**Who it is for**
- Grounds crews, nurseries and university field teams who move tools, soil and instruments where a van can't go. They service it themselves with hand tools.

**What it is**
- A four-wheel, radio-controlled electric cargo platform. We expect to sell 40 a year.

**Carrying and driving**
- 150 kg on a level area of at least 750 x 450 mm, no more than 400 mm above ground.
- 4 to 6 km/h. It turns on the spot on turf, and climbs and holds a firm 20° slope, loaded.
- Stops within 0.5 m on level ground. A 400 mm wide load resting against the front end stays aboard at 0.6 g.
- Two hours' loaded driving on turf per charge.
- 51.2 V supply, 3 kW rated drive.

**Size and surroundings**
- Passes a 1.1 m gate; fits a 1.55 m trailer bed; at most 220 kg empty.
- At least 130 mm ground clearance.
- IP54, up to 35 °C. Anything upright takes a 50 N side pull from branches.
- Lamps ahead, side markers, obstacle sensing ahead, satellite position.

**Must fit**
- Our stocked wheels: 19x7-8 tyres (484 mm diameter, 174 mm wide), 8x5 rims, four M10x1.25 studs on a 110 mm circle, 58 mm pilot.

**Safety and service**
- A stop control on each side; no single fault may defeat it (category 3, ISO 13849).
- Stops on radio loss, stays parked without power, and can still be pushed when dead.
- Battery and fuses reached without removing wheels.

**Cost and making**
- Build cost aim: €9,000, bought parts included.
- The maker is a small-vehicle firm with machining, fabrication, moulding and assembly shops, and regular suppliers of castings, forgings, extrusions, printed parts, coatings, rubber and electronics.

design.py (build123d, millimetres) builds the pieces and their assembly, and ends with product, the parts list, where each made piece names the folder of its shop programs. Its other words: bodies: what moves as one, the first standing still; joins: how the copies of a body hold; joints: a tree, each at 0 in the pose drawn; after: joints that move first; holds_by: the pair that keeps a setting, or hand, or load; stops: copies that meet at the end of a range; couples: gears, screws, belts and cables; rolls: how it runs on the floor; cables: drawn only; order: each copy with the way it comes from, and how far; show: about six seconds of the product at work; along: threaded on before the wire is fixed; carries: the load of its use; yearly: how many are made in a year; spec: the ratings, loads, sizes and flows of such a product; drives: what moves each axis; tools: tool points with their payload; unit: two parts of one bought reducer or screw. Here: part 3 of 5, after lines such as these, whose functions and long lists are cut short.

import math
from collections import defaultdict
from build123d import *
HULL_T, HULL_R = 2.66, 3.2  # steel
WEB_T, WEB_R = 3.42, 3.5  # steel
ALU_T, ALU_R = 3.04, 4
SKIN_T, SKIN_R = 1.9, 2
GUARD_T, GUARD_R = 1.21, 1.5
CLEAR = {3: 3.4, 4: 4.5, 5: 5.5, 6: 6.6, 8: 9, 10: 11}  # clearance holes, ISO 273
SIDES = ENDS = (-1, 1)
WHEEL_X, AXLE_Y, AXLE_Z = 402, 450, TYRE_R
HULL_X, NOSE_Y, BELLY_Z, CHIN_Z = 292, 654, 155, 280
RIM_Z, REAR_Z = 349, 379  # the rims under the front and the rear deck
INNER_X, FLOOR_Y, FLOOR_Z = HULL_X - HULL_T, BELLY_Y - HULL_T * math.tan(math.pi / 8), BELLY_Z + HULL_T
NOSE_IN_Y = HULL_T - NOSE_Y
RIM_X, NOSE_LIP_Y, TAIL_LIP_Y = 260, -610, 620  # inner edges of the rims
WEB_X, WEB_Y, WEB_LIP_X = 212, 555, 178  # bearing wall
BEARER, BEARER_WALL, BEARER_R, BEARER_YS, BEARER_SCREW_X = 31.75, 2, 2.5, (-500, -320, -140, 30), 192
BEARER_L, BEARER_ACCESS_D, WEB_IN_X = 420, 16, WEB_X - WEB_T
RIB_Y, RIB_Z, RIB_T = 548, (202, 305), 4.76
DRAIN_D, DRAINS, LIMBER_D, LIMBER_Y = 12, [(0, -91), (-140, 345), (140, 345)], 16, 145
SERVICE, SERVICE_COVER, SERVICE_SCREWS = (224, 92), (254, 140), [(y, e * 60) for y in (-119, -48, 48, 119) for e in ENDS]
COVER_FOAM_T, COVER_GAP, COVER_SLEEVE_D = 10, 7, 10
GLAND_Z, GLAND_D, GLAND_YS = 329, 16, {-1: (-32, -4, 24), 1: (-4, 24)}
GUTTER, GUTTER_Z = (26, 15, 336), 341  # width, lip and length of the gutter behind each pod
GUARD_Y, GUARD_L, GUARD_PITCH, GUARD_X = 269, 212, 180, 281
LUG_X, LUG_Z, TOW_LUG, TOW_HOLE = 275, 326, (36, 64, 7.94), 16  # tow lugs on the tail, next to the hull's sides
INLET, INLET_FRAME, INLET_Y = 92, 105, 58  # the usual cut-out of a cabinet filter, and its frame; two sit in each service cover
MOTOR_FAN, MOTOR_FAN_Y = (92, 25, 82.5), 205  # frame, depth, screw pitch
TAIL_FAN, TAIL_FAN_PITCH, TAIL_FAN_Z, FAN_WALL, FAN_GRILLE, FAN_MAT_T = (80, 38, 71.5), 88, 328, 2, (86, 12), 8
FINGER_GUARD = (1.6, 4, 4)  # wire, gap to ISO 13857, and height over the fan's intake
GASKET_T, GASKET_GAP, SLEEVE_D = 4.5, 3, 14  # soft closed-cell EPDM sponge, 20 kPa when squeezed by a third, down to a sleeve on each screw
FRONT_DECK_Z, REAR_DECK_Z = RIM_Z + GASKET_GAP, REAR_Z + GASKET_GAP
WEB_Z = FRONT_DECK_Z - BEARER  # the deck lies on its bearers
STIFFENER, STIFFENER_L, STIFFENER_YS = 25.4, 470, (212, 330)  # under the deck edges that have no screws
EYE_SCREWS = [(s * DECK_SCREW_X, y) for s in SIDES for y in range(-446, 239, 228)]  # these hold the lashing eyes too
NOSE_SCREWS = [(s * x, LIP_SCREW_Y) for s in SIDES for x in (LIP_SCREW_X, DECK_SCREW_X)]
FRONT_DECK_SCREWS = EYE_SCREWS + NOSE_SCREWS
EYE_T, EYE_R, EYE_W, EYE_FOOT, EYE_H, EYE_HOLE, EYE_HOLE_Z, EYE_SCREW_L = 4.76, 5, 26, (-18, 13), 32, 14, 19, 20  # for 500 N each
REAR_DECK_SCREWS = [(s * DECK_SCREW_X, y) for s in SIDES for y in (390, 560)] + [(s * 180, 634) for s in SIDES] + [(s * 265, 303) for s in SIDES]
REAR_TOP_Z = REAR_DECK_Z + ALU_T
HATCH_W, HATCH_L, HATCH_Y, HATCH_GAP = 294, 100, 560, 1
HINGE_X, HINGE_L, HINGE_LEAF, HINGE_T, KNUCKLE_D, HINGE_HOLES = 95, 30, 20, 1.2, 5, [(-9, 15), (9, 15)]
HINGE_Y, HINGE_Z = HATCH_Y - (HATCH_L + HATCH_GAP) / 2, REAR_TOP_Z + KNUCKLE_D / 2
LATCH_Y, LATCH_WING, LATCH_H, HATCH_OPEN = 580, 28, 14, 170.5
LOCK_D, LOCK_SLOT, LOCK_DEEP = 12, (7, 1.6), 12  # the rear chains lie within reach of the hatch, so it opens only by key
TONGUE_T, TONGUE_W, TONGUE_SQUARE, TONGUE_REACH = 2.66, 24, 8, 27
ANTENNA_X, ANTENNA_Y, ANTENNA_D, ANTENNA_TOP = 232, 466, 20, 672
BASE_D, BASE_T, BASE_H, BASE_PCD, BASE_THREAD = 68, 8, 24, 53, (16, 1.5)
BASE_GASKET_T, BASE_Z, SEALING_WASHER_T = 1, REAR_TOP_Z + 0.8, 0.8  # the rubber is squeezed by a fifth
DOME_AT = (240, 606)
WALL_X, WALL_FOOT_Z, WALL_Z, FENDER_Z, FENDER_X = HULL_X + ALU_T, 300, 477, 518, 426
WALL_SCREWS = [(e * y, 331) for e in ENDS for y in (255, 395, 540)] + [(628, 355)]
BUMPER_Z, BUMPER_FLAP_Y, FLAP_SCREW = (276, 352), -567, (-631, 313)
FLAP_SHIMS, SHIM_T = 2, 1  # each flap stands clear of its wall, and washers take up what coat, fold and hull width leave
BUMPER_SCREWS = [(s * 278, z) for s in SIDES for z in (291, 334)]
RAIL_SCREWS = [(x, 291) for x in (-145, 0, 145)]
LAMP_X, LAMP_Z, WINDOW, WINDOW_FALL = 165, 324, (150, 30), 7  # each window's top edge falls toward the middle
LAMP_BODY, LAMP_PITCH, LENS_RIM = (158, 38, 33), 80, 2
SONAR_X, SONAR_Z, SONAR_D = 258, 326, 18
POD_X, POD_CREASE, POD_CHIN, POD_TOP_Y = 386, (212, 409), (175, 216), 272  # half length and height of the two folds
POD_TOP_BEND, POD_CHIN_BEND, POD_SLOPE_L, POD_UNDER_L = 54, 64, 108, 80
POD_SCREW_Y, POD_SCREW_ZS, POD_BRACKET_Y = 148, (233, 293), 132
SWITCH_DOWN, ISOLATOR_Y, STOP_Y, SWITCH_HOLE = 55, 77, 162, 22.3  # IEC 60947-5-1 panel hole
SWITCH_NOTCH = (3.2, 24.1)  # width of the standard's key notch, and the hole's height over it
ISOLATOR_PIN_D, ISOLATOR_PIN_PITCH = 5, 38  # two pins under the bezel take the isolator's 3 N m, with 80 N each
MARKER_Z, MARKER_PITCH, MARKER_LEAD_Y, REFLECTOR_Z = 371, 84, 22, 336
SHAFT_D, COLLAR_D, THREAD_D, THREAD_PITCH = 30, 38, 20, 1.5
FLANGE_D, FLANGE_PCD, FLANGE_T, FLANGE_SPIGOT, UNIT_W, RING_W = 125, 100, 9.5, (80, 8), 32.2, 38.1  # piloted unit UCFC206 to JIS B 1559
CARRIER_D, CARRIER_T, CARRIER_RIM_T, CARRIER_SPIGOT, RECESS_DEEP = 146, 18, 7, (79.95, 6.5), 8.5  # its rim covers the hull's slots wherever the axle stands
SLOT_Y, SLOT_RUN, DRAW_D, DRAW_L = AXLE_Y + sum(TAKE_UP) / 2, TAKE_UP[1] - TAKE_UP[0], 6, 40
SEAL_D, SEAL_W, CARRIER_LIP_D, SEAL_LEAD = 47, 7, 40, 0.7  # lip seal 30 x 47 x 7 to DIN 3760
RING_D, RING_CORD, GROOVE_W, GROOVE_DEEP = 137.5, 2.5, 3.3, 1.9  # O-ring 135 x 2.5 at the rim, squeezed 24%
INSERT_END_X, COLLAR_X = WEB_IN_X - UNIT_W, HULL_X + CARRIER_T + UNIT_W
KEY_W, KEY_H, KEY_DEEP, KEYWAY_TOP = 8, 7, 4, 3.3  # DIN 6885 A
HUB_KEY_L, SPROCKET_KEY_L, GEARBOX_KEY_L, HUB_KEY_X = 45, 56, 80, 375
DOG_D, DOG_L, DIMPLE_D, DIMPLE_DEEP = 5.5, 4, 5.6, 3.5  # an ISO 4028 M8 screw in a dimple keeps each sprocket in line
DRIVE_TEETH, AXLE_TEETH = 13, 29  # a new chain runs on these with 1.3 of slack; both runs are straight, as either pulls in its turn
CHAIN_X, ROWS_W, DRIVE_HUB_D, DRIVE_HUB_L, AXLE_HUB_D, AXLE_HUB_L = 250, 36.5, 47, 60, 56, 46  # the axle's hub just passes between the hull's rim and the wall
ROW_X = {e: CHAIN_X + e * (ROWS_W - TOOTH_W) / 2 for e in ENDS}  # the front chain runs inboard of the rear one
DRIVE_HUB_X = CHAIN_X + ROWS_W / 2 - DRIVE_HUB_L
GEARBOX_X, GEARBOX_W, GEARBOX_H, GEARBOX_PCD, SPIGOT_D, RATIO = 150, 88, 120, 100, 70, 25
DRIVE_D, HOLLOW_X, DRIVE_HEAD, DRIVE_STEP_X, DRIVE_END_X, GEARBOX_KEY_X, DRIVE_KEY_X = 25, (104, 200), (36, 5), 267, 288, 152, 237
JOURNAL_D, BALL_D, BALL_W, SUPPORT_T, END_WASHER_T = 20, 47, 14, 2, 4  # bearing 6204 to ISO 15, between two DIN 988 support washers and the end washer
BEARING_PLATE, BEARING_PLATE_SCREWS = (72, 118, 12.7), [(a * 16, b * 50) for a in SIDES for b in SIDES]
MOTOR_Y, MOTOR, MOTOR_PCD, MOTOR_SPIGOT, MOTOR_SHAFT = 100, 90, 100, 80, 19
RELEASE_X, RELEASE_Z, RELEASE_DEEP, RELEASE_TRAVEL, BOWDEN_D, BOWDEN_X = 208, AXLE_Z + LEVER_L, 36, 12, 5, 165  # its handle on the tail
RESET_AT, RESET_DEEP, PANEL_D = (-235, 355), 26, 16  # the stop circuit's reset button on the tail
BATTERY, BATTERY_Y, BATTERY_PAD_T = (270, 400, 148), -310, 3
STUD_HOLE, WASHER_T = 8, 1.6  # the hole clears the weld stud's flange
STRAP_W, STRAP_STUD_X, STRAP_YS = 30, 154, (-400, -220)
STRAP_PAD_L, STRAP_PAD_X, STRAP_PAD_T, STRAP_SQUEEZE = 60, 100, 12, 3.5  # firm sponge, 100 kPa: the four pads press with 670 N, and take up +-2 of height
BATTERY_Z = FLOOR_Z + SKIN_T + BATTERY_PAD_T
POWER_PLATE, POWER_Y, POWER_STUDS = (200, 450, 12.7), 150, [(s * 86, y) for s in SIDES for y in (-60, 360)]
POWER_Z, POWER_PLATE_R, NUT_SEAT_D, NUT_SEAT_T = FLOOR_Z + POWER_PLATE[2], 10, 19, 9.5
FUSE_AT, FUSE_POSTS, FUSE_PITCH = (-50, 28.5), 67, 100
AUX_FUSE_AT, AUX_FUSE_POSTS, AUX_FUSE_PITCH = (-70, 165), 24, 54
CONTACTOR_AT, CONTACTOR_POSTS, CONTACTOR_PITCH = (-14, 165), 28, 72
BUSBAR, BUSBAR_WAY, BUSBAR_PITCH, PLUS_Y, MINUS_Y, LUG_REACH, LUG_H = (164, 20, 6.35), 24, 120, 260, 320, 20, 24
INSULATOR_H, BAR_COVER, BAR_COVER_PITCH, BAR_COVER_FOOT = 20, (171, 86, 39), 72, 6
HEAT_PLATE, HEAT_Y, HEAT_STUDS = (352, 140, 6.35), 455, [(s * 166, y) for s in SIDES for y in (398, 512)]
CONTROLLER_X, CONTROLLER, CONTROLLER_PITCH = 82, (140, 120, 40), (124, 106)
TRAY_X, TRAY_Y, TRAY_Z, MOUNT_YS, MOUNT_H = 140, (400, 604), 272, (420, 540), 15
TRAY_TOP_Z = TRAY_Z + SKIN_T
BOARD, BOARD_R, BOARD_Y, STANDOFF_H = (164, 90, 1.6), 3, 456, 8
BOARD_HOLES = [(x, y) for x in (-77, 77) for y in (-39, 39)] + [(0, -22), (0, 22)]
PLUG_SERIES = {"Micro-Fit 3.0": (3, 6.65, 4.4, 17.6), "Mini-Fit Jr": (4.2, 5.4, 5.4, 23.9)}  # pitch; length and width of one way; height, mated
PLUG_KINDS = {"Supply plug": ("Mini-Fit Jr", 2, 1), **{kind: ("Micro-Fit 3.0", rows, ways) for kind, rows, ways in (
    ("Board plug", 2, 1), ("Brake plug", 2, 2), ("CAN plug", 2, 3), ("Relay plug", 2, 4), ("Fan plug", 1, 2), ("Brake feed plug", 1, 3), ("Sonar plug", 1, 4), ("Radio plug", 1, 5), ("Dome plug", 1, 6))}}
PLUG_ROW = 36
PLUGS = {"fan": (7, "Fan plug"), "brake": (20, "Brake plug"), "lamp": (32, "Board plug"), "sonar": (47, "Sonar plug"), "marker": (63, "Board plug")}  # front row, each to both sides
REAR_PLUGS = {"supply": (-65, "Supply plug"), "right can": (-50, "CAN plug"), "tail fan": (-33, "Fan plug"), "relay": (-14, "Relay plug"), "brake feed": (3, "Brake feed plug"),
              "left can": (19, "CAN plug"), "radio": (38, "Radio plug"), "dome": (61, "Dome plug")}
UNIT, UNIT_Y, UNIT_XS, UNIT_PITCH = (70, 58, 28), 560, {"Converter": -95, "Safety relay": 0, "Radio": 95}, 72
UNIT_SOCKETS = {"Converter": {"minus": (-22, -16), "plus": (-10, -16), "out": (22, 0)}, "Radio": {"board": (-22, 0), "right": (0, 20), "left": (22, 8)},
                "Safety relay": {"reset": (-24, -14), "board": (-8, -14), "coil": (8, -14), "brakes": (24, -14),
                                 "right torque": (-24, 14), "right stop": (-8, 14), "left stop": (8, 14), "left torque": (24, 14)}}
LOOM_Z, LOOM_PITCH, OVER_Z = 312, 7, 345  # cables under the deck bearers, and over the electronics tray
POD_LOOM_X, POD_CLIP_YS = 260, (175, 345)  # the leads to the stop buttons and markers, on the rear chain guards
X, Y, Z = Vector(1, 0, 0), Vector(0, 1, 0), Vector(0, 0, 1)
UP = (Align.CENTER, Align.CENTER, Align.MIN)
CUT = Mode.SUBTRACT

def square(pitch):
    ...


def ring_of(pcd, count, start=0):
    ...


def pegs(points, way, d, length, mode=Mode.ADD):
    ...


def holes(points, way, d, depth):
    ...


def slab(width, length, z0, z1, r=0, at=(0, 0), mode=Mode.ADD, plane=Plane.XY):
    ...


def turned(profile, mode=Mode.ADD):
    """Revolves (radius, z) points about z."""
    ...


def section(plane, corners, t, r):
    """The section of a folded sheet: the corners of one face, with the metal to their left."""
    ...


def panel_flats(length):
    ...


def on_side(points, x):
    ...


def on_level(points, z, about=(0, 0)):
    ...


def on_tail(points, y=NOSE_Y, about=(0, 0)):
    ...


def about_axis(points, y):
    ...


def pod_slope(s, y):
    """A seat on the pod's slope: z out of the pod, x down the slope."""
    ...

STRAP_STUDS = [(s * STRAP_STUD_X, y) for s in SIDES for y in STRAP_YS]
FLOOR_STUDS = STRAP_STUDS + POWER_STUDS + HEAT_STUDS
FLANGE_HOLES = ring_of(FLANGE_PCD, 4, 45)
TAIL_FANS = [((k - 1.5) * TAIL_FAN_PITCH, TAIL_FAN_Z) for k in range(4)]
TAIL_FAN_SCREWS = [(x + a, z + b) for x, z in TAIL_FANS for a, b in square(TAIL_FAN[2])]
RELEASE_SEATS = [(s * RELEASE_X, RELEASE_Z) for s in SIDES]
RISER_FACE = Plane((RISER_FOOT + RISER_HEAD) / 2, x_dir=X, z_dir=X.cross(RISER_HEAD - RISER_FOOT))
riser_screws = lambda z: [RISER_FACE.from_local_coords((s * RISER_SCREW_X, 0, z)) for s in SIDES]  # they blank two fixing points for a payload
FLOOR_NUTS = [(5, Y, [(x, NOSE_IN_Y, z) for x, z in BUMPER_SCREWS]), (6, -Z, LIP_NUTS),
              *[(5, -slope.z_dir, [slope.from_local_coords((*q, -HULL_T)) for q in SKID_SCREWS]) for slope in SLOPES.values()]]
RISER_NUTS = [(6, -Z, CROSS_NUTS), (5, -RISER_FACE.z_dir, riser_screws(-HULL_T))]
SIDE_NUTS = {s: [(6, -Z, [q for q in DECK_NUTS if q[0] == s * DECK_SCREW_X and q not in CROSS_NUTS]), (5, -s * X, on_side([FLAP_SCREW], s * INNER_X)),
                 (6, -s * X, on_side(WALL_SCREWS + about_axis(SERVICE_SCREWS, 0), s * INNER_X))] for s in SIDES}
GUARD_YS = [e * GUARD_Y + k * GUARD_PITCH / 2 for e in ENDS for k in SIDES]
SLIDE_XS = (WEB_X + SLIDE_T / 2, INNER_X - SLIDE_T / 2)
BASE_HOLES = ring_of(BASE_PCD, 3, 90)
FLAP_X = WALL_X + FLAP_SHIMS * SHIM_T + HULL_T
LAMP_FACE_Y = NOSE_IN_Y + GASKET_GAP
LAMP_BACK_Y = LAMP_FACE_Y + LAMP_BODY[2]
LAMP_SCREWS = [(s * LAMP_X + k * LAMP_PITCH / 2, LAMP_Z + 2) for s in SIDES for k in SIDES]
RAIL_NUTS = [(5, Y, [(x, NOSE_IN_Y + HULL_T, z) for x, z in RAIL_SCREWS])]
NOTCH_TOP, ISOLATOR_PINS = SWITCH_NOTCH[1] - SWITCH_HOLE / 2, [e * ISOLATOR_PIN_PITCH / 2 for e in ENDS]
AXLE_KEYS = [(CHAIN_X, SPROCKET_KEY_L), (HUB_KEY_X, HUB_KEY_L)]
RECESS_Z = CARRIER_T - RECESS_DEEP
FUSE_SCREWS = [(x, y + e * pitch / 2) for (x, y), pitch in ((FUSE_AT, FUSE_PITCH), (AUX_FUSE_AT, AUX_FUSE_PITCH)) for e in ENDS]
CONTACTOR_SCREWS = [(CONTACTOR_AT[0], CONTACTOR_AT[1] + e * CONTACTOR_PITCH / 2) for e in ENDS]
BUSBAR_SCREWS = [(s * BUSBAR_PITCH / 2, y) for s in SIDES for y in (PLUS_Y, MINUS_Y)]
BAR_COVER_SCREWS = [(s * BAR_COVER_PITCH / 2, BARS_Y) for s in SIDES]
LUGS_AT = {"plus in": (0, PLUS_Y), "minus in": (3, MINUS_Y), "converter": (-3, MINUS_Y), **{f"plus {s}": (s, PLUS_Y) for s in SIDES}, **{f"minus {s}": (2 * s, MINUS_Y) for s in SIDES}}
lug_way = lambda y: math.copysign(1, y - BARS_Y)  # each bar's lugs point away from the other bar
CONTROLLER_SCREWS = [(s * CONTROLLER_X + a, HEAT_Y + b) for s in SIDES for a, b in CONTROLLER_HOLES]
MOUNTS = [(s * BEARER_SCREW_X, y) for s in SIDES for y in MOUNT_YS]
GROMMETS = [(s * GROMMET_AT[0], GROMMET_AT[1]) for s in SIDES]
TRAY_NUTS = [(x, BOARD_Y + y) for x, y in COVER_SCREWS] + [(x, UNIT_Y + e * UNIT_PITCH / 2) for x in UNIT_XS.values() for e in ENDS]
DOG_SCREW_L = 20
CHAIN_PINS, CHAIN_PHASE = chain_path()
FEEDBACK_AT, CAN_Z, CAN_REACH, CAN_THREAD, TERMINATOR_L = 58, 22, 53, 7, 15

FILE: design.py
def louvre(y, half_length):
    """A slot in front of a filter mat. y is up: it falls outward, and sheds water."""
    with BuildSketch(Plane.YZ) as s:
        Polygon((y - 1, FAN_MAT_T), (y + 5, FAN_MAT_T), (y + 1, FAN_GRILLE[1]), (y - 5, FAN_GRILLE[1]), align=None)
    extrude(s.sketch, amount=half_length, both=True, mode=CUT)


def make_fan_grille():
    (size, t), bore = FAN_GRILLE, TAIL_FAN[0] - 2 * FAN_WALL
    with BuildPart() as p:
        slab(size, size, 0, t, 5)
        holes([(0, 0, 0)], Z, bore, FAN_MAT_T)
        for y in range(-28, 29, 8):
            louvre(y, math.floor(math.sqrt((bore / 2) ** 2 - (abs(y + 2) + 3) ** 2)))
        holes(on_level(square(TAIL_FAN[2]), 0), Z, CLEAR[4], t)
    return p.part


def make_finger_guard():
    """Wire rings on four legs, whose eyes lie on z = 0."""
    (wire, gap, rise), outer = FINGER_GUARD, TAIL_FAN[0] / 2 - FAN_WALL
    with BuildPart() as p:
        with BuildSketch(Plane.XZ):
            with Locations(*[(outer - k * (wire + gap), rise + wire / 2) for k in range(6)]):
                RegularPolygon(wire / 2, 8, major_radius=False, rotation=22.5)  # round wire
        revolve(axis=Axis.Z)
        for x, y in square(TAIL_FAN[2]):
            leg = [(0, rise - wire + 0.3), (outer + 1, rise - wire + 0.3), (outer + 5, 0), (math.hypot(x, y), 0)]
            extrude(section(Plane((0, 0, 0), x_dir=(x, y, 0), z_dir=(y, -x, 0)), leg, wire, 1), amount=wire / 2, both=True)
        pegs(on_level(square(TAIL_FAN[2]), 0), Z, CLEAR[4] + 2 * wire, wire)
        holes(on_level(square(TAIL_FAN[2]), 0), Z, CLEAR[4], wire)
    return p.part


INLET_MAT = INLET - 3.4


def make_inlet_grille():
    """Its skirt snaps into the cut-out behind z = 0, and its frame seals on the cover's face."""
    skirt, half = INLET - 0.4, INLET / 2
    with BuildPart() as p:
        slab(INLET_FRAME, INLET_FRAME, 0, FAN_GRILLE[1], 4)
        slab(skirt, skirt, -ALU_T - 2, 0, 2)
        with BuildSketch(Plane.XZ):
            for s in SIDES:
                Polygon(*[(s * (half - 1), -ALU_T), (s * (half - 1), -ALU_T - 2), (s * skirt / 2, -ALU_T - 2), (s * (half + 0.5), -ALU_T)][::s], align=None)
        extrude(amount=15, both=True)
        slab(INLET_MAT, INLET_MAT, 0, FAN_MAT_T, 1, mode=CUT)
        slab(INLET_MAT, INLET_MAT, -ALU_T - 2, -1.5, 1, mode=CUT)
        with BuildSketch():  # the mat lies on a cross
            with GridLocations(INLET_MAT / 2 + 1, INLET_MAT / 2 + 1, 2, 2):
                Rectangle(INLET_MAT / 2 - 3, INLET_MAT / 2 - 3)
        extrude(amount=-1.5, mode=CUT)
        for y in range(-38, 35, 8):
            louvre(y, 43)
    return p.part


def make_inlet_filter():
    with BuildPart() as p:
        slab(INLET_MAT, INLET_MAT, 0, FAN_MAT_T, 1)
    return p.part


def make_fan_filter():
    with BuildPart() as p:
        pegs([(0, 0, 0)], Z, TAIL_FAN[0] - 2 * FAN_WALL, FAN_MAT_T)
    return p.part


def make_reset_button():  # its stroke of 1 isn't drawn
    with BuildPart() as p:
        turned([(0, -RESET_DEEP), (6, -RESET_DEEP), (6, -14), (PANEL_D / 2, -14), (PANEL_D / 2, 0), (10, 0), (9, 2), (6, 2), (6, 3), (0, 3.5)])
    return p.part


SOCKET_H = 6


def make_tray_unit(name):
    w, l, h = UNIT
    with BuildPart() as p:
        slab(18, UNIT_PITCH + 12, 0, 3, 4)
        slab(w, l, 0, h, 4)
        pegs(on_level(UNIT_SOCKETS[name].values(), h), Z, 9, SOCKET_H)
        holes([(0, e * UNIT_PITCH / 2, 0) for e in ENDS], Z, CLEAR[4], 3)
    return p.part


def make_board_plug(kind):
    """Header and plug, mated, with the latch toward -y."""
    series, rows, ways = PLUG_KINDS[kind]
    pitch, length, width, height = PLUG_SERIES[series]
    length, width = length + pitch * (ways - 1), width + pitch * (rows - 1)
    with BuildPart() as p:
        slab(length, width, 0, 0.55 * height)
        slab(length - 1, width - 0.4, 0, height)
        slab(3.4, 3, 0.4 * height, 0.9 * height, at=(0, -width / 2 - 1))
    return p.part


LAMP_GLAND_L = 8


def make_lamp():
    """z points forward, from the back of the body."""
    w, h, deep = LAMP_BODY
    with BuildPart() as p:
        slab(w, h, 0, deep, 4)
        chamfer(p.edges().group_by(Axis.Z)[0], 2.5)
        for x in (-66, -56, -26, -16, 16, 26, 56, 66):  # cooling ribs
            slab(4, h, 0, 14, at=(x, 0), mode=CUT)
        slab(WINDOW[0] + 2 * LENS_RIM, WINDOW[1] + 2 * LENS_RIM, deep - LENS_RIM, deep, 3, mode=CUT)
        holes([(k * LAMP_PITCH / 2, 2, 0) for k in SIDES], Z, 5, 10)
        pegs([(0, 2, 0)], -Z, 10, LAMP_GLAND_L)
    return p.part


def make_lamp_lens():
    with BuildPart() as p:
        slab(WINDOW[0] + 2 * LENS_RIM, WINDOW[1] + 2 * LENS_RIM, -LENS_RIM, 0, 3)
        slab(WINDOW[0] - 1, WINDOW[1] - 1, 0, 2.8, 3.5)
        with GridLocations(16, 0, 9, 1), Locations((0, -2, 1.3)):
            Cone(3, 6.5, 1.5, align=UP, mode=CUT)
    return p.part


def make_sonar():
    with BuildPart() as p:
        turned([(0, -32), (5, -32), (5, -24), (SONAR_D / 2, -24), (SONAR_D / 2, 0), (12, 0), (11, 2.5), (8, 2.5), (7.5, 1.5), (0, 1.5)])
    return p.part


def make_antenna():
    top = ANTENNA_TOP - BASE_Z - BASE_H
    with BuildPart() as p:
        turned([(0, -42), (5, -42), (5, -34), (8, -34), (8, 0), (ANTENNA_D / 2 + 1, 0), (ANTENNA_D / 2 + 1, 30), (ANTENNA_D / 2, 32), (ANTENNA_D / 2, top - 1.5), (ANTENNA_D / 2 - 1.5, top), (0, top)])
    return p.part


def make_dome():
    with BuildPart() as p:
        turned([(0, -14), (6, -14), (6, 0), (17, 0), (17, 14), (15, 21), (9, 27), (0, 28)])
    return p.part


NECK = [(11, -12), (11, 0)]  # M22 x 1.5
STEM = [(0, -9.8), (2, -9.8), (2, -7), (8.5, -7), (8.5, -5), (7, -5)]
BEZEL_H, STOP_TRAVEL = 9, 4


def make_bezel(rim):
    with BuildPart() as p:
        turned([(8.55, -12), *NECK, *rim, (7.05, BEZEL_H), (7.05, -5), (8.55, -5)])
    return p.part


def make_stop_button():
    with BuildPart() as p:
        skirt = BEZEL_H + STOP_TRAVEL
        turned([*STEM, (7, skirt), (11, skirt), (12, 15), (20, 17), (20, 23), (17, 27), (9, 29), (0, 29.5)])
    return p.part


def make_isolator_knob():
    with BuildPart() as p:
        turned([*STEM, (7, BEZEL_H + 0.1), (22, BEZEL_H + 0.1), (15, 22), (14, 27), (4.5, 28), (4.5, 25), (0, 25)])
        slab(44, 8, BEZEL_H + 0.1, 23, 3)
        pegs([(0, 0, -12 - SKIN_T)], Z, 6, 7)
    return p.part


def make_charge_cap():
    with BuildPart() as p:
        turned([(0, -12), *NECK, (19, 0), (19, 4), (16, 5), (16, 18), (14, 20), (0, 20)])
    return p.part


POST_DOWN, POST_DEEP, POST_DROP = 20, 22, 22


def make_switch_body(width, length, posts, pins=()):
    """It lies behind the pod's slope, with its terminals plumb; its lug and pins stand in the sheet, so that it can't turn."""
    lean = math.radians(POD_TOP_BEND)
    with BuildPart() as p:
        slab(width, length, -38, 0, 6)
        pegs([(POST_DOWN, y, -POST_DEEP) for y in posts], Vector(math.cos(lean), 0, -math.sin(lean)), 14, POST_DROP)
        slab(NOTCH_TOP - 0.2, SWITCH_NOTCH[0] - 0.2, 0, SKIN_T - 0.2, at=(0.1 - NOTCH_TOP / 2, 0))
        if pins:
            pegs([(0, y, 0) for y in pins], Z, ISOLATOR_PIN_D, SKIN_T - 0.2)
        holes([(0, 0, SKIN_T)], -Z, 22, 12 + SKIN_T)
    return p.part


def oval(length, width, z0, z1, mode=Mode.ADD):
    with BuildSketch(Plane.XY.offset(z0)) as s:
        SlotOverall(length, width)
    extrude(s.sketch, amount=z1 - z0, mode=mode)


MARKER_LENS, MARKER_T = (72, 26), 5


def make_marker_base():
    length, width = MARKER_LENS
    with BuildPart() as p:
        oval(108, 33, 0, MARKER_T)
        oval(length, width, 0, MARKER_T, CUT)
        oval(length + 3, width + 3, 0, LENS_RIM, CUT)
        holes([(e * MARKER_PITCH / 2, 0, 0) for e in ENDS], Z, CLEAR[4], MARKER_T)
    return p.part


def make_marker_lens():
    length, width = MARKER_LENS
    with BuildPart() as p:
        oval(length, width, 0, 14)
        fillet(p.edges().group_by(Axis.Z)[-1], 4.5)
        oval(length + 3, width + 3, 0, LENS_RIM)
    return p.part


def make_reflector():
    with BuildPart() as p:
        oval(90, 26, 0, 6)
        fillet(p.edges().group_by(Axis.Z)[-1], 3)
    return p.part


def make_hinge_leaf(knuckles):
    """The pin lies along x through the origin, the leaf toward +y."""
    with BuildPart() as p:
        slab(HINGE_L, HINGE_LEAF - 3, -KNUCKLE_D / 2, HINGE_T - KNUCKLE_D / 2, at=(0, (HINGE_LEAF + 3) / 2))
        for a, b in knuckles:
            pegs([(a, 0, 0)], X, KNUCKLE_D, b - a)
            slab(b - a, 3, -KNUCKLE_D / 2, HINGE_T - KNUCKLE_D / 2, at=((a + b) / 2, 1.5))
        if len(knuckles) > 1:
            pegs([(-HINGE_L / 2, 0, 0)], X, 2, HINGE_L)
        else:
            holes([(-HINGE_L / 2, 0, 0)], X, 2.1, HINGE_L)
        holes([(a, b, -KNUCKLE_D / 2) for a, b in HINGE_HOLES], Z, CLEAR[3], HINGE_T)
    return p.part


LATCH_DROP = 3 * ALU_T  # from the hatch's face to the frame's underside


def make_latch_body():
    with BuildPart() as p:
        turned([(6, 0.1 - LATCH_DROP), (PANEL_D / 2, 0.1 - LATCH_DROP), (PANEL_D / 2, 0), (11, 0), (10, 3), (6, 3)])
        panel_flats(LATCH_DROP)
    return p.part


def make_latch_knob():
    with BuildPart() as p:
        turned([(0, -LATCH_DROP), (5.95, -LATCH_DROP), (5.95, 3.05), (8, 3.05), (8, 7), (LOCK_D / 2, 7), (LOCK_D / 2, LATCH_H), (0, LATCH_H)])
        slab(LATCH_WING, 4, 7, LATCH_H, 1.5)
        slab(*LOCK_SLOT, LATCH_H - LOCK_DEEP, LATCH_H, mode=CUT)
        slab(TONGUE_SQUARE, TONGUE_SQUARE, 0.2 - LATCH_DROP - TONGUE_T, -LATCH_DROP, 1)
        holes([(0, 0, -LATCH_DROP - TONGUE_T)], Z, 4, 10)
    return p.part


def make_latch_tongue():  # its ramps draw the hatch down onto the gasket
    with BuildPart() as p:
        slab(TONGUE_W, TONGUE_REACH + 9, 0, TONGUE_T, 6, (0, (TONGUE_REACH - 9) / 2))
        with BuildSketch(Plane.XZ.offset(-10)):
            for s in SIDES:
                Polygon(*[(s * 3, TONGUE_T), (s * TONGUE_W / 2, TONGUE_T - 1.8), (s * TONGUE_W / 2, TONGUE_T)][::s], align=None)
        extrude(amount=TONGUE_REACH, dir=Y, mode=CUT)
        slab(TONGUE_SQUARE + 0.2, TONGUE_SQUARE + 0.2, 0, TONGUE_T, mode=CUT)
    return p.part


# ---------------------------------------------------------------- where each copy sits, in the order of assembly
PLACES, BODIES, JOINS = defaultdict(list), defaultdict(list, hull=[]), []
SIDE_NAME, END_NAME = {-1: "right", 1: "left"}, {-1: "front", 1: "rear"}


def seat(point, way=Z, x=None, spin=0):
    """A place whose z points along way."""
    return Location(Plane(Vector(point), x_dir=x or (X if abs(Vector(way).X) < 0.9 else Z), z_dir=way)) * Rot(0, 0, spin)


def put(piece, *places, body="hull"):
    names = [f"{piece}-{len(PLACES[piece]) + k + 1}" for k in range(len(places))]
    PLACES[piece] += places
    BODIES[body] += names
    return names


def step(copies, way=Z, travel=300, **more):
    return {"put": copies, "from": [round(v, 5) for v in Vector(way).normalized()], "travel": travel, **more}


def path(copies, *moves):
    return {"put": copies, "path": [list(Vector(m)) for m in moves]}


def fasten(piece, points, way, travel=30, body="hull"):
    return step(put(piece, *[seat(q, way) for q in points], body=body), way, travel)


def nuts_on(studs, z):
    return [fasten("Washer M6", on_level(studs, z), Z), fasten("Lock nut M6", on_level(studs, z + WASHER_T), Z)]


def group(name, steps):
    return {"group": name, "steps": steps}


def join(copies, to, how):
    JOINS.extend([c, to[0], how] for c in copies)
    return copies


def clinch(nuts, sheet):
    return [step(join(put(f"Blind nut M{d}", *[seat(q, way) for q in points]), sheet, "press"), way, 20) for d, way, points in nuts]


HERE, ORDER, TIES = Location(), [], {}

# The hull: MIG fillet welds, stitched inside and continuous along the skin's seams and the gutters. A bar through each axle's slots keeps walls and sides in line while they are welded.
# Outside, the powder coat is unbroken, also under the seal carriers and in the slots. Only inside are the seats of bearings and gearboxes masked, so that their screws clamp steel.
# Every screw without a lock nut is set with medium thread locker. What still passes the skin (bearing bolts, lamp rail and hinge screws, sensors,
# antenna stubs, dome, latch, and the tail's grille, handles and button) is bedded in polyurethane sealant, which isn't drawn
floor, studs = put("Hull floor", HERE), put("Floor stud", *[Pos(x, y, FLOOR_Z) for x, y in FLOOR_STUDS])
join(studs, floor, "weld")  # stud welds, placed by a template
ORDER += [{"put": floor}, *clinch(FLOOR_NUTS, floor), step(studs, Z, 30)]

for s in SIDES:
    wall = join(put("Bearing wall", Rot(0, 0, 90 - 90 * s)), floor, "weld")
    ribs = put("Hull rib", *[seat((s * (WEB_X + INNER_X) / 2, e * (RIB_Y + RIB_T / 2), AXLE_Z), -Y) for e in ENDS])
    TIES[s] = ribs
    ORDER += [group(f"{SIDE_NAME[s]} bearing wall", [
        {"put": wall},
        step(join(put("Clinch nut M6", *[seat((s * BEARER_SCREW_X, y, WEB_Z - WEB_T), -Z) for y in (*BEARER_YS, *MOUNT_YS, *GUARD_YS)]), wall, "press"), -Z, 20),
        step(join(ribs, wall, "weld"), s * X, 30),
        step(join(put("Gearbox pad", seat((s * WEB_IN_X, 0, AXLE_Z), -s * X)), wall, "weld"), -s * X, 60)]),
        path([f"@{SIDE_NAME[s]} bearing wall"], (0, 0, 300))]
riser = put("Deck riser", HERE)
for s in SIDES:
    side = join(put(f"{SIDE_NAME[s].title()} hull side", HERE), floor, "weld")
    places = [Location(Plane((s * HULL_X, e * POD_BRACKET_Y, sum(POD_SCREW_ZS) / 2), x_dir=s * X, z_dir=s * e * Z)) for e in ENDS]
    brackets = join(put("Pod bracket", *places), side, "weld")
    pod_nuts = [clinch([(5, -s * X, [(s * (POD_X - SKIN_T - HULL_T), e * POD_SCREW_Y, z) for z in POD_SCREW_ZS])], [bracket]) for e, bracket in zip(ENDS, brackets)]
    ORDER += [*[group(bracket.lower(), [{"put": [bracket]}, *nuts]) for bracket, nuts in zip(brackets, pod_nuts)], group(f"{SIDE_NAME[s]} side", [
        {"put": side}, *clinch(SIDE_NUTS[s], side),
        step(join(put("Drain gutter", Pos(s * HULL_X, 0, GUTTER_Z) * Rot(0, 0, 90 - 90 * s)), side, "weld"), s * X, 30),
        *[step([f"@{bracket.lower()}"], s * X, 30) for bracket in brackets]]),
        step([f"@{SIDE_NAME[s]} side"], s * X, 60)]
    join(TIES[s], side, "weld")
    join(riser, side, "weld")
ORDER += [group("riser", [{"put": riser}, *clinch(RISER_NUTS, riser)]), step(["@riser"], Z, 60),
          step(join(put("Tow lug", *[seat((s * LUG_X, NOSE_Y, LUG_Z), X, Y) for s in SIDES]), floor, "weld"), Y, 30)]
for s in SIDES:
    *single, twin = on_side([(y, GLAND_Z) for y in GLAND_YS[s]], s * HULL_X)
    ORDER += [fasten("Charge gland" if s > 0 else "Power gland", single, s * X), fasten("Twin gland", [twin], s * X),
              path(put("Gland nut", *[seat((s * INNER_X, y, GLAND_Z), -s * X, Y) for y in GLAND_YS[s]]), -45 * s * X, 150 * Z)]
ORDER += [step(join(put("Drain valve", *[Pos(q) for q in on_level(DRAINS, BELLY_Z)]), floor, "snap"), -Z, 20), fasten("Screw M5x8", riser_screws(0), RISER_FACE.z_dir)]

# Fans, and the tail's brake release handles and reset button
tail_in_y, HANDLES = NOSE_Y - HULL_T, {}
for s in SIDES:
    handle = seat((s * RELEASE_X, NOSE_Y, RELEASE_Z), Y)
    HANDLES[s] = put("Release body", handle) + put("Release handle", handle, body=f"{SIDE_NAME[s]} release")
    ORDER += [path(put("Motor fan", seat((s * WEB_X, MOTOR_FAN_Y, AXLE_Z), s * X)), -30 * Y, 250 * Z),
              path(put("Screw M4x10", *[seat(q, -s * X) for q in on_side(about_axis(square(MOTOR_FAN[2]), MOTOR_FAN_Y), s * WEB_IN_X)]), -45 * s * X, -60 * Y, 250 * Z), step(HANDLES[s], Y, 60)]
ORDER += [fasten("Reset button", on_tail([RESET_AT]), Y, 40), path(put("Panel nut", *[seat(q, -Y) for q in on_tail(RELEASE_SEATS + [RESET_AT], tail_in_y)]), -55 * Y, 150 * Z)]
intake_y = tail_in_y - TAIL_FAN[1]
for k, (x, z) in enumerate(TAIL_FANS):
    grille = seat((x, NOSE_Y, z), Y, -X)
    ORDER += [group(f"tail fan {k + 1}", [{"put": put("Tail fan", seat((x, tail_in_y, z), -Y))}, fasten("Finger guard", [(x, intake_y, z)], -Y),
                                          fasten("Screw M4x10", on_tail(square(TAIL_FAN[2]), intake_y - FINGER_GUARD[0], (x, z)), -Y)]),
              path([f"@tail fan {k + 1}"], -40 * Y, 150 * Z), step(put("Fan grille", grille) + put("Fan filter", grille), Y, 30)]
ORDER += [fasten("Screw M4x20", on_tail(TAIL_FAN_SCREWS, NOSE_Y + FAN_GRILLE[1]), Y)]

cradle = put("Battery cradle", Pos(0, BATTERY_Y, FLOOR_Z))
ORDER += [step(cradle), step(join(put("Battery mat", Pos(0, BATTERY_Y, FLOOR_Z + SKIN_T)), cradle, "glue"))]

# Axles: the sprocket is held in the chain case while the axle goes in, in sight through the inner bearing's empty seat.
# Collar and washer locate each axle between its two bearings; the self-locking nut is run up to the ring and eased to 0.1 of end float.
# To tension a chain, the eight bearing screws are eased and both draw screws turned alike, until a run can be moved by 10 to 15; the bearing screws then take 45 N m.
# The draw screws are then nipped up on the rib, against the clamped slides; a locking patch to DIN 267-28 keeps them so, as a lock nut's spanner has no room by the wall.
# Should their friction (11 kN a bearing) give, the spigots carry the wheel's load in the slots, and the draw screws (16 kN each) the chain's 6.7 kN
KEY_TOP_R = SHAFT_D / 2 - KEY_DEEP + KEY_H
key_at = lambda z, shaft_d, side: Location(Plane((side * (shaft_d / 2 - KEY_DEEP), 0, z), x_dir=Z, z_dir=side * X))
bolts = lambda s, e, x: on_side(about_axis(FLANGE_HOLES, e * AXLE_Y), s * x)
AXLE, RUNS = {}, {}
for s in SIDES:
    for e in ENDS:
        name, out = f"{END_NAME[e]} {SIDE_NAME[s]} wheel", s * X
        tooth = 360 / AXLE_TEETH
        spin = 45 * e + (tooth / 2 - s * e * CHAIN_PHASE - 45 * e) % tooth - tooth / 2  # both set screws look upward
        axle, fixed = seat((0, e * AXLE_Y, AXLE_Z), out, spin=spin), seat((0, e * AXLE_Y, AXLE_Z), out)
        inner, outer = Pos(0, 0, WEB_IN_X) * Rot(180, 0, 0), Pos(0, 0, HULL_X + CARRIER_T)
        boss = axle * Pos(0, 0, CHAIN_X) * Rot(90 + 90 * e, 0, 0)
        sprocket, carrier = put("Axle sprocket", boss, body=name), put("Seal carrier", fixed * Pos(0, 0, HULL_X))
        up = (axle * Pos(1, 0, 0)).position - axle.position
        AXLE[s, e], RUNS[s, e] = (name, axle), sprocket
        dog = boss * Pos(0, SHAFT_D / 2 - DIMPLE_DEEP + DOG_SCREW_L, 0) * Rot(-90, 0, 0)
        inner_slide, outer_slide = (put("Bearing slide", seat((s * x, e * AXLE_Y, AXLE_Z), out, e * Y)) for x in SLIDE_XS)
        ORDER += [path(outer_slide, -35 * out, 250 * Z), path(sprocket, ((WEB_X + RIM_X) / 2 - CHAIN_X) * out, 250 * Z), step(inner_slide, Z, 250),
                  *[path(put("Draw screw", seat((s * x, e * (RIB_Y + RIB_T), AXLE_Z), e * Y)), (DRAW_L + 2) * e * Y, (CHAIN_X - x) * out, 250 * Z) for x in SLIDE_XS],
                  group(f"{name} seal", [{"put": carrier}, step(join(put("Shaft seal", fixed * Pos(0, 0, HULL_X + RECESS_Z - SEAL_W)), carrier, "press"), out, 20),
                                         step(put("O-ring", fixed * Pos(0, 0, HULL_X + GROOVE_DEEP / 2)), -out, 20)]),
                  group(f"{name} axle", [
                      {"put": put("Axle", axle, body=name)},
                      step(put("Bearing housing", fixed * outer) + put("Bearing insert", axle * outer, body=name), -out, 200),
                      step([f"@{name} seal"], -out, 170),
                      *[step(put(f"Key {length}", axle * key_at(at, SHAFT_D, side), body=name), side * up, 20) for at, length in AXLE_KEYS for side in SIDES]]),
                  step([f"@{name} axle"], out, 160),
                  fasten("Washer M10", bolts(s, e, HULL_X + CARRIER_T + FLANGE_T), out), fasten("Screw M10x45", bolts(s, e, HULL_X + CARRIER_T + FLANGE_T + 2), out, 55),
                  step(put("Bearing housing", fixed * inner) + put("Bearing insert", axle * inner, body=name), -out, 70),
                  fasten("Washer M10", bolts(s, e, WEB_IN_X - FLANGE_T), -out),
                  path(put("Screw M10x25", *[seat(q, -out) for q in bolts(s, e, WEB_IN_X - FLANGE_T - 2)]), -48 * out, 250 * Z),
                  step(put("Washer M20", axle * Pos(0, 0, INSERT_END_X - 3), body=name), -out, 30),
                  step(put("Axle nut", axle * Pos(0, 0, INSERT_END_X - 3) * Rot(180, 0, 0), body=name), -out, 30),
                  step(put("Dog screw", dog, body=name), Plane(dog).z_dir, 25),
                  step(put("Set screw", boss * Pos(KEY_TOP_R + 12, 0, 0) * Rot(0, 90, 0), body=name), up, 20)]

# Motor controllers and power plate
BAR_Z = POWER_Z + INSULATOR_H + BUSBAR[2]
controller_can = lambda s, e, deep=CAN_THREAD: (s * CONTROLLER_X, HEAT_Y + e * (CAN_REACH - deep), FLOOR_Z + HEAT_PLATE[2] + CAN_Z)
controllers = {s: Pos(s * CONTROLLER_X, HEAT_Y, FLOOR_Z + HEAT_PLATE[2]) * Rot(0, 0, 90 - 90 * s) for s in SIDES}
ORDER += [group("controllers", [{"put": put("Heat plate", Pos(0, 0, FLOOR_Z))}, step(put("Motor controller", *controllers.values()), Z, 30),
                                fasten("Screw M5x10", on_level(CONTROLLER_SCREWS, FLOOR_Z + HEAT_PLATE[2] + 4), Z, 60), fasten("CAN terminator", [controller_can(-1, -1, 0)], -Y, 20)]),
          path(["@controllers"], (0, 0, 20.5), (0, -130, 25), (0, -200, 60), (0, 0, 250)), *nuts_on(HEAT_STUDS, FLOOR_Z + HEAT_PLATE[2])]
ORDER += [group("power", [
    {"put": put("Power plate", Pos(0, 0, FLOOR_Z))},
    step(put("Fuse holder", Pos(*FUSE_AT, POWER_Z)) + put("Converter fuse", Pos(*AUX_FUSE_AT, POWER_Z)) + put("Contactor", Pos(*CONTACTOR_AT, POWER_Z)), Z, 30),
    fasten("Screw M5x20", on_level(FUSE_SCREWS + CONTACTOR_SCREWS, POWER_Z + 8), Z, 90), fasten("Busbar insulator", on_level(BUSBAR_SCREWS, POWER_Z), Z),
    step(put("Busbar", *[Pos(0, y, POWER_Z + INSULATOR_H) for y in (PLUS_Y, MINUS_Y)]), Z, 30), fasten("Screw M5x12", on_level(BUSBAR_SCREWS, BAR_Z), Z),
    step(put("Cable lug", *[seat((k * BUSBAR_WAY, y, BAR_Z), Z, lug_way(y) * Y) for k, y in LUGS_AT.values()]), Z, 30),
    fasten("Screw M6x8", [(k * BUSBAR_WAY, y, BAR_Z + 2) for k, y in LUGS_AT.values()], Z, 40),
    step(put("Busbar cover", Pos(0, 0, POWER_Z)), Z, 60), fasten("Screw M5x16", on_level(BAR_COVER_SCREWS, POWER_Z + BAR_COVER_FOOT), Z, 60)]),
    path(["@power"], (0, 0, 22), (0, -170, 0), (0, 0, 250)), *nuts_on(POWER_STUDS, FLOOR_Z + NUT_SEAT_T)]

# Drives and chains
DRIVES, BALL_X = {}, CHAIN_X + ROWS_W / 2 + 3 + 2 * SUPPORT_T
for s in SIDES:
    name, rotor, out = f"{SIDE_NAME[s]} drive", f"{SIDE_NAME[s]} rotor", s * X
    shaft = seat((0, 0, AXLE_Z), out)
    motor = seat((s * GEARBOX_X, MOTOR_Y, AXLE_Z), Y, Z)
    gearbox = put(f"{SIDE_NAME[s].title()} gearbox", shaft) + put("Gearbox output", shaft, body=name) + put("Gearbox input", motor, body=rotor)
    stator = put(f"{SIDE_NAME[s].title()} motor", motor) + put("Motor rotor", motor, body=rotor)
    sprocket = put("Drive sprocket", shaft * Pos(0, 0, DRIVE_HUB_X), body=name)
    lever = put("Brake lever", motor, body=f"{SIDE_NAME[s]} brake lever")
    DRIVES[s] = {"motor": stator, "gears": gearbox[:0:-1], "sprocket": sprocket, "chains": {}}
    ORDER += [group(name, [{"put": gearbox}, step(stator + put("Motor brake", motor) + lever + put("Motor encoder", motor), Y, 60),
                           fasten("Motor bolt", [(s * GEARBOX_X + a, MOTOR_Y + 10, AXLE_Z + b) for a, b in ring_of(MOTOR_PCD, 4, 45)], Y, 300)]),
              path([f"@{name}"], -6 * out, -25 * out + 8 * Z, -165 * Y, 250 * Z),
              fasten("Screw M10x25", on_side(about_axis(ring_of(GEARBOX_PCD, 4, 45), 0), s * WEB_X), out, 130),
              group(f"{name} shaft", [{"put": put("Drive shaft", shaft, body=name)},
                                      step(put(f"Key {GEARBOX_KEY_L}", shaft * key_at(GEARBOX_KEY_X, DRIVE_D, 1), body=name), Z, 20)]),
              path([f"@{name} shaft"], -188 * out, 200 * Z),
              step(put("Drive spacer", shaft * Pos(0, 0, HOLLOW_X[1]), body=name), out, 120),
              *[path(put(f"Key {SPROCKET_KEY_L}", shaft * key_at(DRIVE_KEY_X, DRIVE_D, side), body=name), 8 * side * Z, 100 * out) for side in SIDES],
              step(sprocket, out, 100)]
    for e in ENDS:
        DRIVES[s]["chains"][e] = put("Chain", Location(Plane((s * ROW_X[e], 0, 0), x_dir=e * Y, z_dir=e * X)))
        ORDER += [{"put": DRIVES[s]["chains"][e], "in_place": "threaded"}]  # open, then closed by its connecting link
        guard = put("Chain guard", Pos(0, e * GUARD_Y, WEB_Z) * Rot(0, 0, 90 - 90 * s))
        ORDER += [path(guard, 5 * Z, -7 * out, 3 * Z, -23 * out, 5 * Z, -330 * Y * (e > 0) + 1 * Z, 150 * Z),
                  fasten("Screw M6x10", [(s * BEARER_SCREW_X, y, WEB_Z + GUARD_T) for y in GUARD_YS if e * y > 0], Z)]
    clips = put("Cable clip", *[Pos(s * POD_LOOM_X, y, WEB_Z + GUARD_T) * Rot(180, 0, 0) for y in POD_CLIP_YS])
    ball = shaft * Pos(0, 0, BALL_X)
    ORDER += [path(join(clips, guard, "glue"), 5 * Z, -25 * out, 150 * Z),
              step(put("Washer M20", shaft * Pos(0, 0, CHAIN_X + ROWS_W / 2), body=name), out, 50),
              *[step(put("Support washer", ball * Pos(0, 0, -k * SUPPORT_T), body=name), out, 50) for k in (2, 1)],
              step(put("Drive bearing inner ring", ball, body=name) + put("Drive bearing outer ring", ball), out, 50),
              step(put("End washer", ball * Pos(0, 0, BALL_W), body=name), out, 50), fasten("End screw", [(s * (BALL_X + BALL_W + END_WASHER_T), 0, AXLE_Z)], out, 60, name),
              # The bearing plate passes the opening lying down, and is turned upright behind the tabs
              step(put("Drive bearing plate", seat((s * (INNER_X - BEARING_PLATE[2]), 0, AXLE_Z), out, Y)), out, 60, turn={"at": [s * INNER_X, 0, AXLE_Z], "axis": [1, 0, 0], "angle": 90}),
              fasten("Plate screw", on_side(about_axis(BEARING_PLATE_SCREWS, 0), s * HULL_X), out)]
    covers = lambda x: on_side(about_axis(SERVICE_SCREWS, 0), s * x)
    foam_x, cover_x = HULL_X - (COVER_FOAM_T - COVER_GAP) / 2, HULL_X + COVER_GAP + ALU_T
    cover, inlets = put("Service cover", seat((s * (HULL_X + COVER_GAP), 0, AXLE_Z), out, Y)), [seat((s * cover_x, e * INLET_Y, AXLE_Z), out, s * Y) for e in ENDS]
    ORDER += [step(put("Service gasket", seat((s * foam_x, 0, AXLE_Z), out, s * Y)), out, 120), fasten("Cover sleeve", covers(HULL_X), out),
              step(cover, out, 120), fasten("Screw M6x20", covers(cover_x), out),
              *[step(join(put("Inlet grille", inlet), cover, "snap") + put("Inlet filter", inlet), out, 120) for inlet in inlets]]

# Battery
ORDER += [step(put("Battery", Pos(0, BATTERY_Y, BATTERY_Z)))]
for k, y in enumerate(STRAP_YS):
    strap = put("Battery strap", Pos(0, y, FLOOR_Z + SKIN_T))
    pads = join(put("Strap pad", *[Pos(s * STRAP_PAD_X, y, BATTERY_Z + BATTERY[2] - STRAP_SQUEEZE / 2) for s in SIDES]), strap, "glue")
    ORDER += [group(f"strap {k + 1}", [{"put": strap}, step(pads, -Z, 170)]), step([f"@strap {k + 1}"])]
ORDER += [fasten("Lock nut M6", on_level(STRAP_STUDS, FLOOR_Z + SKIN_T + HULL_T), Z)]

# Electronics tray
BOARD_Z = TRAY_Z + STANDOFF_H
PLUGS_AT = [(kind, s * x, -1) for s in SIDES for x, kind in PLUGS.values()] + [(kind, x, 1) for x, kind in REAR_PLUGS.values()]
tray, board = put("Electronics tray", HERE), put("Vehicle board", Pos(0, BOARD_Y, BOARD_Z))
plugs = [c for kind, x, e in PLUGS_AT for c in put(kind, Pos(x, BOARD_Y + e * PLUG_ROW, BOARD_Z + BOARD[2]) * Rot(0, 0, 90 + 90 * e))]
ORDER += [group("board", [{"put": board}, step(join(plugs, board, "solder"), Z, 20)]),
          group("electronics", [
              {"put": tray},
              step(join(put("Clinch nut M4", *[seat(q, -Z) for q in on_level(TRAY_NUTS, TRAY_Z)]) + put("Standoff", *[Pos(q) for q in on_level(BOARD_HOLES, TRAY_Z, (0, BOARD_Y))]), tray, "press"), -Z, 20),
              step(join(put("Grommet", *[Pos(q) for q in on_level(GROMMETS, TRAY_TOP_Z)]), tray, "snap"), Z, 20),
              step(["@board"], Z, 80), fasten("Screw M3x6", on_level(BOARD_HOLES, BOARD_Z + BOARD[2], (0, BOARD_Y)), Z),
              step(put("Board cover", Pos(0, BOARD_Y, TRAY_TOP_Z)) + [c for unit, x in UNIT_XS.items() for c in put(unit, Pos(x, UNIT_Y, TRAY_TOP_Z))], Z, 80),
              fasten("Screw M4x10", on_level(TRAY_NUTS[:4], TRAY_TOP_Z + 4) + on_level(TRAY_NUTS[4:], TRAY_TOP_Z + 3), Z, 50)]),
          fasten("Rubber mount", on_level(MOUNTS, WEB_Z), Z), step(["@electronics"], Z, 150), fasten("Screw M6x8", on_level(MOUNTS, WEB_Z + MOUNT_H + SKIN_T), Z)]

# Tray walls, bumper, sensors and lamps
for s in SIDES:
    ORDER += [path(put(f"{SIDE_NAME[s].title()} tray wall", HERE), 11 * Z, 200 * s * X), fasten("Screw M6x12", on_side(WALL_SCREWS, s * WALL_X), s * X)]
ORDER += [step(put("Bumper", HERE), -Y, 120), fasten("Screw M5x10", [(x, -NOSE_Y - HULL_T, z) for x, z in BUMPER_SCREWS], -Y),
          *[step(put("Washer M5", seat((s * (WALL_X + k * SHIM_T), *FLAP_SCREW), s * X)), Z, 60) for s in SIDES for k in range(FLAP_SHIMS)],
          *[fasten("Screw M5x16", [(s * FLAP_X, *FLAP_SCREW)], s * X) for s in SIDES],
          fasten("Sonar", [(s * SONAR_X, -NOSE_Y, SONAR_Z) for s in SIDES], -Y, 50),
          *[path(put("Sonar nut", seat((s * SONAR_X, NOSE_IN_Y, SONAR_Z), Y, Z)), 50 * Y, -40 * s * X + 30 * Y, 250 * Z) for s in SIDES]]
lamps = [step(put("Lamp", seat((s * LAMP_X, LAMP_BACK_Y, LAMP_Z), -Y)) + put("Lamp lens", seat((s * LAMP_X, LAMP_FACE_Y, LAMP_Z), -Y)), -Y, 50) for s in SIDES]
rail = put("Lamp rail", HERE)
ORDER += [group("lamps", [{"put": rail}, *clinch(RAIL_NUTS, rail), *lamps, fasten("Screw M5x10", [(x, LAMP_BACK_Y + HULL_T, z) for x, z in LAMP_SCREWS], Y),
                          fasten("Lamp gasket", [(s * LAMP_X, LAMP_FACE_Y + (GASKET_T - GASKET_GAP) / 2, LAMP_Z) for s in SIDES], -Y)]),
          path(["@lamps"], 52 * Y, 25 * Z, 32 * Y, 150 * Z), fasten("Screw M5x12", [(x, -NOSE_Y - HULL_T, z) for x, z in RAIL_SCREWS], -Y)]

# Decks. For battery and fuses the front deck comes off alone: its twelve screws lie open, and with its rear edge raised it slides out from under the front panel
front_deck, rear_deck = put("Front deck", Pos(0, 0, FRONT_DECK_Z)), put("Rear deck", Pos(0, 0, REAR_DECK_Z))
shim, frame = put("Hatch shim", Pos(0, HATCH_Y, REAR_DECK_Z - ALU_T)), put("Hatch frame", Pos(0, HATCH_Y, REAR_DECK_Z - 2 * ALU_T))
stiffen = lambda deck, y, z: step(join(put("Deck stiffener", Pos(0, y, z - STIFFENER / 2)), deck, "glue"), -Z, 20)  # structural adhesive leaves no mark on the deck
hatch = put("Hatch", Pos(0, 0, REAR_DECK_Z), body="hatch")
latch_at = Pos(0, LATCH_Y, REAR_TOP_Z)
latch = put("Latch body", latch_at, body="hatch") + put("Latch knob", latch_at, body="latch")
hinge_holes = lambda e, z: [(s * HINGE_X + a, HINGE_Y + e * b, z) for s in SIDES for a, b in HINGE_HOLES]
base_holes = lambda z: [q for s in SIDES for q in on_level(BASE_HOLES, z, (s * ANTENNA_X, ANTENNA_Y))]
for k, y in enumerate(BEARER_YS):
    bearer = put("Deck bearer", Pos(0, y, WEB_Z + BEARER / 2))
    clips = join(put("Cable clip", *[Pos(s * (LAMP_X + LOOM_PITCH / 2), y, WEB_Z) for s in SIDES]), bearer, "glue")
    ORDER += [group(f"bearer {k + 1}", [{"put": bearer}, step(clips, -Z, 20)]), step([f"@bearer {k + 1}"], Z, 220)]
ORDER += [fasten("Deck screw", [(s * BEARER_SCREW_X, y, WEB_Z + BEARER_WALL) for s in SIDES for y in BEARER_YS], Z, 50),
          step(put("Front gasket", Pos(0, 0, RIM_Z)) + put("Rear gasket", Pos(0, 0, REAR_Z)), Z, 60),
          fasten("Gasket sleeve", on_level(FRONT_DECK_SCREWS, RIM_Z) + on_level(REAR_DECK_SCREWS, REAR_Z), Z),
          group("front deck", [{"put": front_deck}, stiffen(front_deck, STIFFENER_YS[0], FRONT_DECK_Z)]),
          step(["@front deck"], Z, 60), fasten("Deck screw", on_level(NOSE_SCREWS, FRONT_DECK_Z + ALU_T), Z),
          fasten("Lashing eye", on_level(EYE_SCREWS, FRONT_DECK_Z + ALU_T), Z), fasten("Lashing screw", on_level(EYE_SCREWS, FRONT_DECK_Z + ALU_T + EYE_T), Z),
          group("rear deck", [
              {"put": rear_deck}, step(join(shim, rear_deck, "weld"), -Z, 20), step(join(frame, shim, "weld"), -Z, 20),  # one TIG seal weld all round, from below
              stiffen(rear_deck, STIFFENER_YS[1], REAR_DECK_Z),
              step(join(put("Hatch gasket", Pos(0, HATCH_Y, REAR_DECK_Z - ALU_T)), frame, "glue"), Z, 20), step(hatch, Z, 20),
              *[step(put("Deck hinge leaf", Pos(s * HINGE_X, HINGE_Y, HINGE_Z) * Rot(0, 0, 180)) + put("Hatch hinge leaf", Pos(s * HINGE_X, HINGE_Y, HINGE_Z), body="hatch"), Z, 20) for s in SIDES],
              fasten("Button screw", hinge_holes(-1, REAR_TOP_Z + HINGE_T), Z), fasten("Lock nut M3", hinge_holes(-1, REAR_DECK_Z), -Z),
              fasten("Button screw", hinge_holes(1, REAR_TOP_Z + HINGE_T), Z, body="hatch"), fasten("Lock nut M3", hinge_holes(1, REAR_DECK_Z), -Z, body="hatch"),
              step(latch, Z, 30), fasten("Latch nut", [(0, LATCH_Y, REAR_DECK_Z)], -Z, body="hatch"),
              step(put("Latch tongue", latch_at * Pos(0, 0, -LATCH_DROP - TONGUE_T), body="latch"), -Z, 20),
              step(put("Tongue washer", latch_at * Pos(0, 0, -LATCH_DROP - TONGUE_T - 1), body="latch"), -Z, 20),
              fasten("Screw M4x10", [(0, LATCH_Y, REAR_TOP_Z - LATCH_DROP - TONGUE_T - 1)], -Z, body="latch"),
              *[fasten(piece, [(s * ANTENNA_X, ANTENNA_Y, z) for s in SIDES], Z) for piece, z in (("Antenna gasket", REAR_TOP_Z), ("Antenna base", BASE_Z))],
              fasten("Sealing washer", base_holes(BASE_Z + BASE_T), Z), fasten("Screw M4x20", base_holes(BASE_Z + BASE_T + SEALING_WASHER_T), Z), fasten("Lock nut M4", base_holes(REAR_DECK_Z), -Z),
              fasten("Antenna", [(s * ANTENNA_X, ANTENNA_Y, BASE_Z + BASE_H) for s in SIDES], Z, 60),
              fasten("Satellite dome", [(*DOME_AT, REAR_TOP_Z)], Z), fasten("Thin nut M12", [(*DOME_AT, REAR_DECK_Z)], -Z)]),
          step(["@rear deck"], Z, 60), fasten("Deck screw", on_level(REAR_DECK_SCREWS, REAR_TOP_Z), Z)]

# Pods, panels and skid plates. Each pod is wired while it stands 200 off the hull, and its leads then fold into loops
POD_POSTS, SWITCHES = {}, {}
for s in SIDES:
    out, pod = s * X, put(f"{SIDE_NAME[s].title()} pod", HERE)
    front, back = ([Location(pod_slope(s, y)) * Pos(0, 0, z) for y in (ISOLATOR_Y, STOP_Y)] for z in (0, -SKIN_T))
    normal, face = pod_slope(s, 0).z_dir, lambda x, z: seat((s * x, 0, z), out, Y)
    POD_POSTS[s] = (back[0] * Pos(POST_DOWN, 0, -POST_DEEP)).position - Z * POST_DROP
    marker_holes = lambda x: [(s * x, e * MARKER_PITCH / 2, MARKER_Z) for e in ENDS]
    stop = f"{SIDE_NAME[s]} stop"
    SWITCHES[stop] = (pod_slope(s, STOP_Y), put("Stop bezel", front[1]) + put("Stop button", front[1], body=stop))
    if s < 0:
        SWITCHES["isolator"] = (pod_slope(s, ISOLATOR_Y), put("Isolator bezel", front[0]) + put("Isolator knob", front[0], body="isolator"))
    ORDER += [group(f"{SIDE_NAME[s]} pod", [
                  {"put": pod},
                  path(put("Charge socket" if s > 0 else "Isolator", back[0]) + put("Stop contacts", back[1]), -3 * normal, -95 * out - 76 * Z),
                  step(put("Charge cap", front[0]) if s > 0 else SWITCHES["isolator"][1], normal, 30), step(SWITCHES[stop][1], normal, 30),
                  step(put("Marker base", face(POD_X, MARKER_Z)) + put("Marker lens", face(POD_X, MARKER_Z)), out, 20),
                  fasten("Screw M4x16", marker_holes(POD_X + MARKER_T), out), fasten("Lock nut M4", marker_holes(POD_X - SKIN_T), -out),
                  step(join(put("Reflector", face(POD_X, REFLECTOR_Z)), pod, "glue"), out, 20)]),
              step([f"@{SIDE_NAME[s]} pod"], out, 150), fasten("Screw M5x10", [(s * POD_X, e * POD_SCREW_Y, z) for e in ENDS for z in POD_SCREW_ZS], out)]
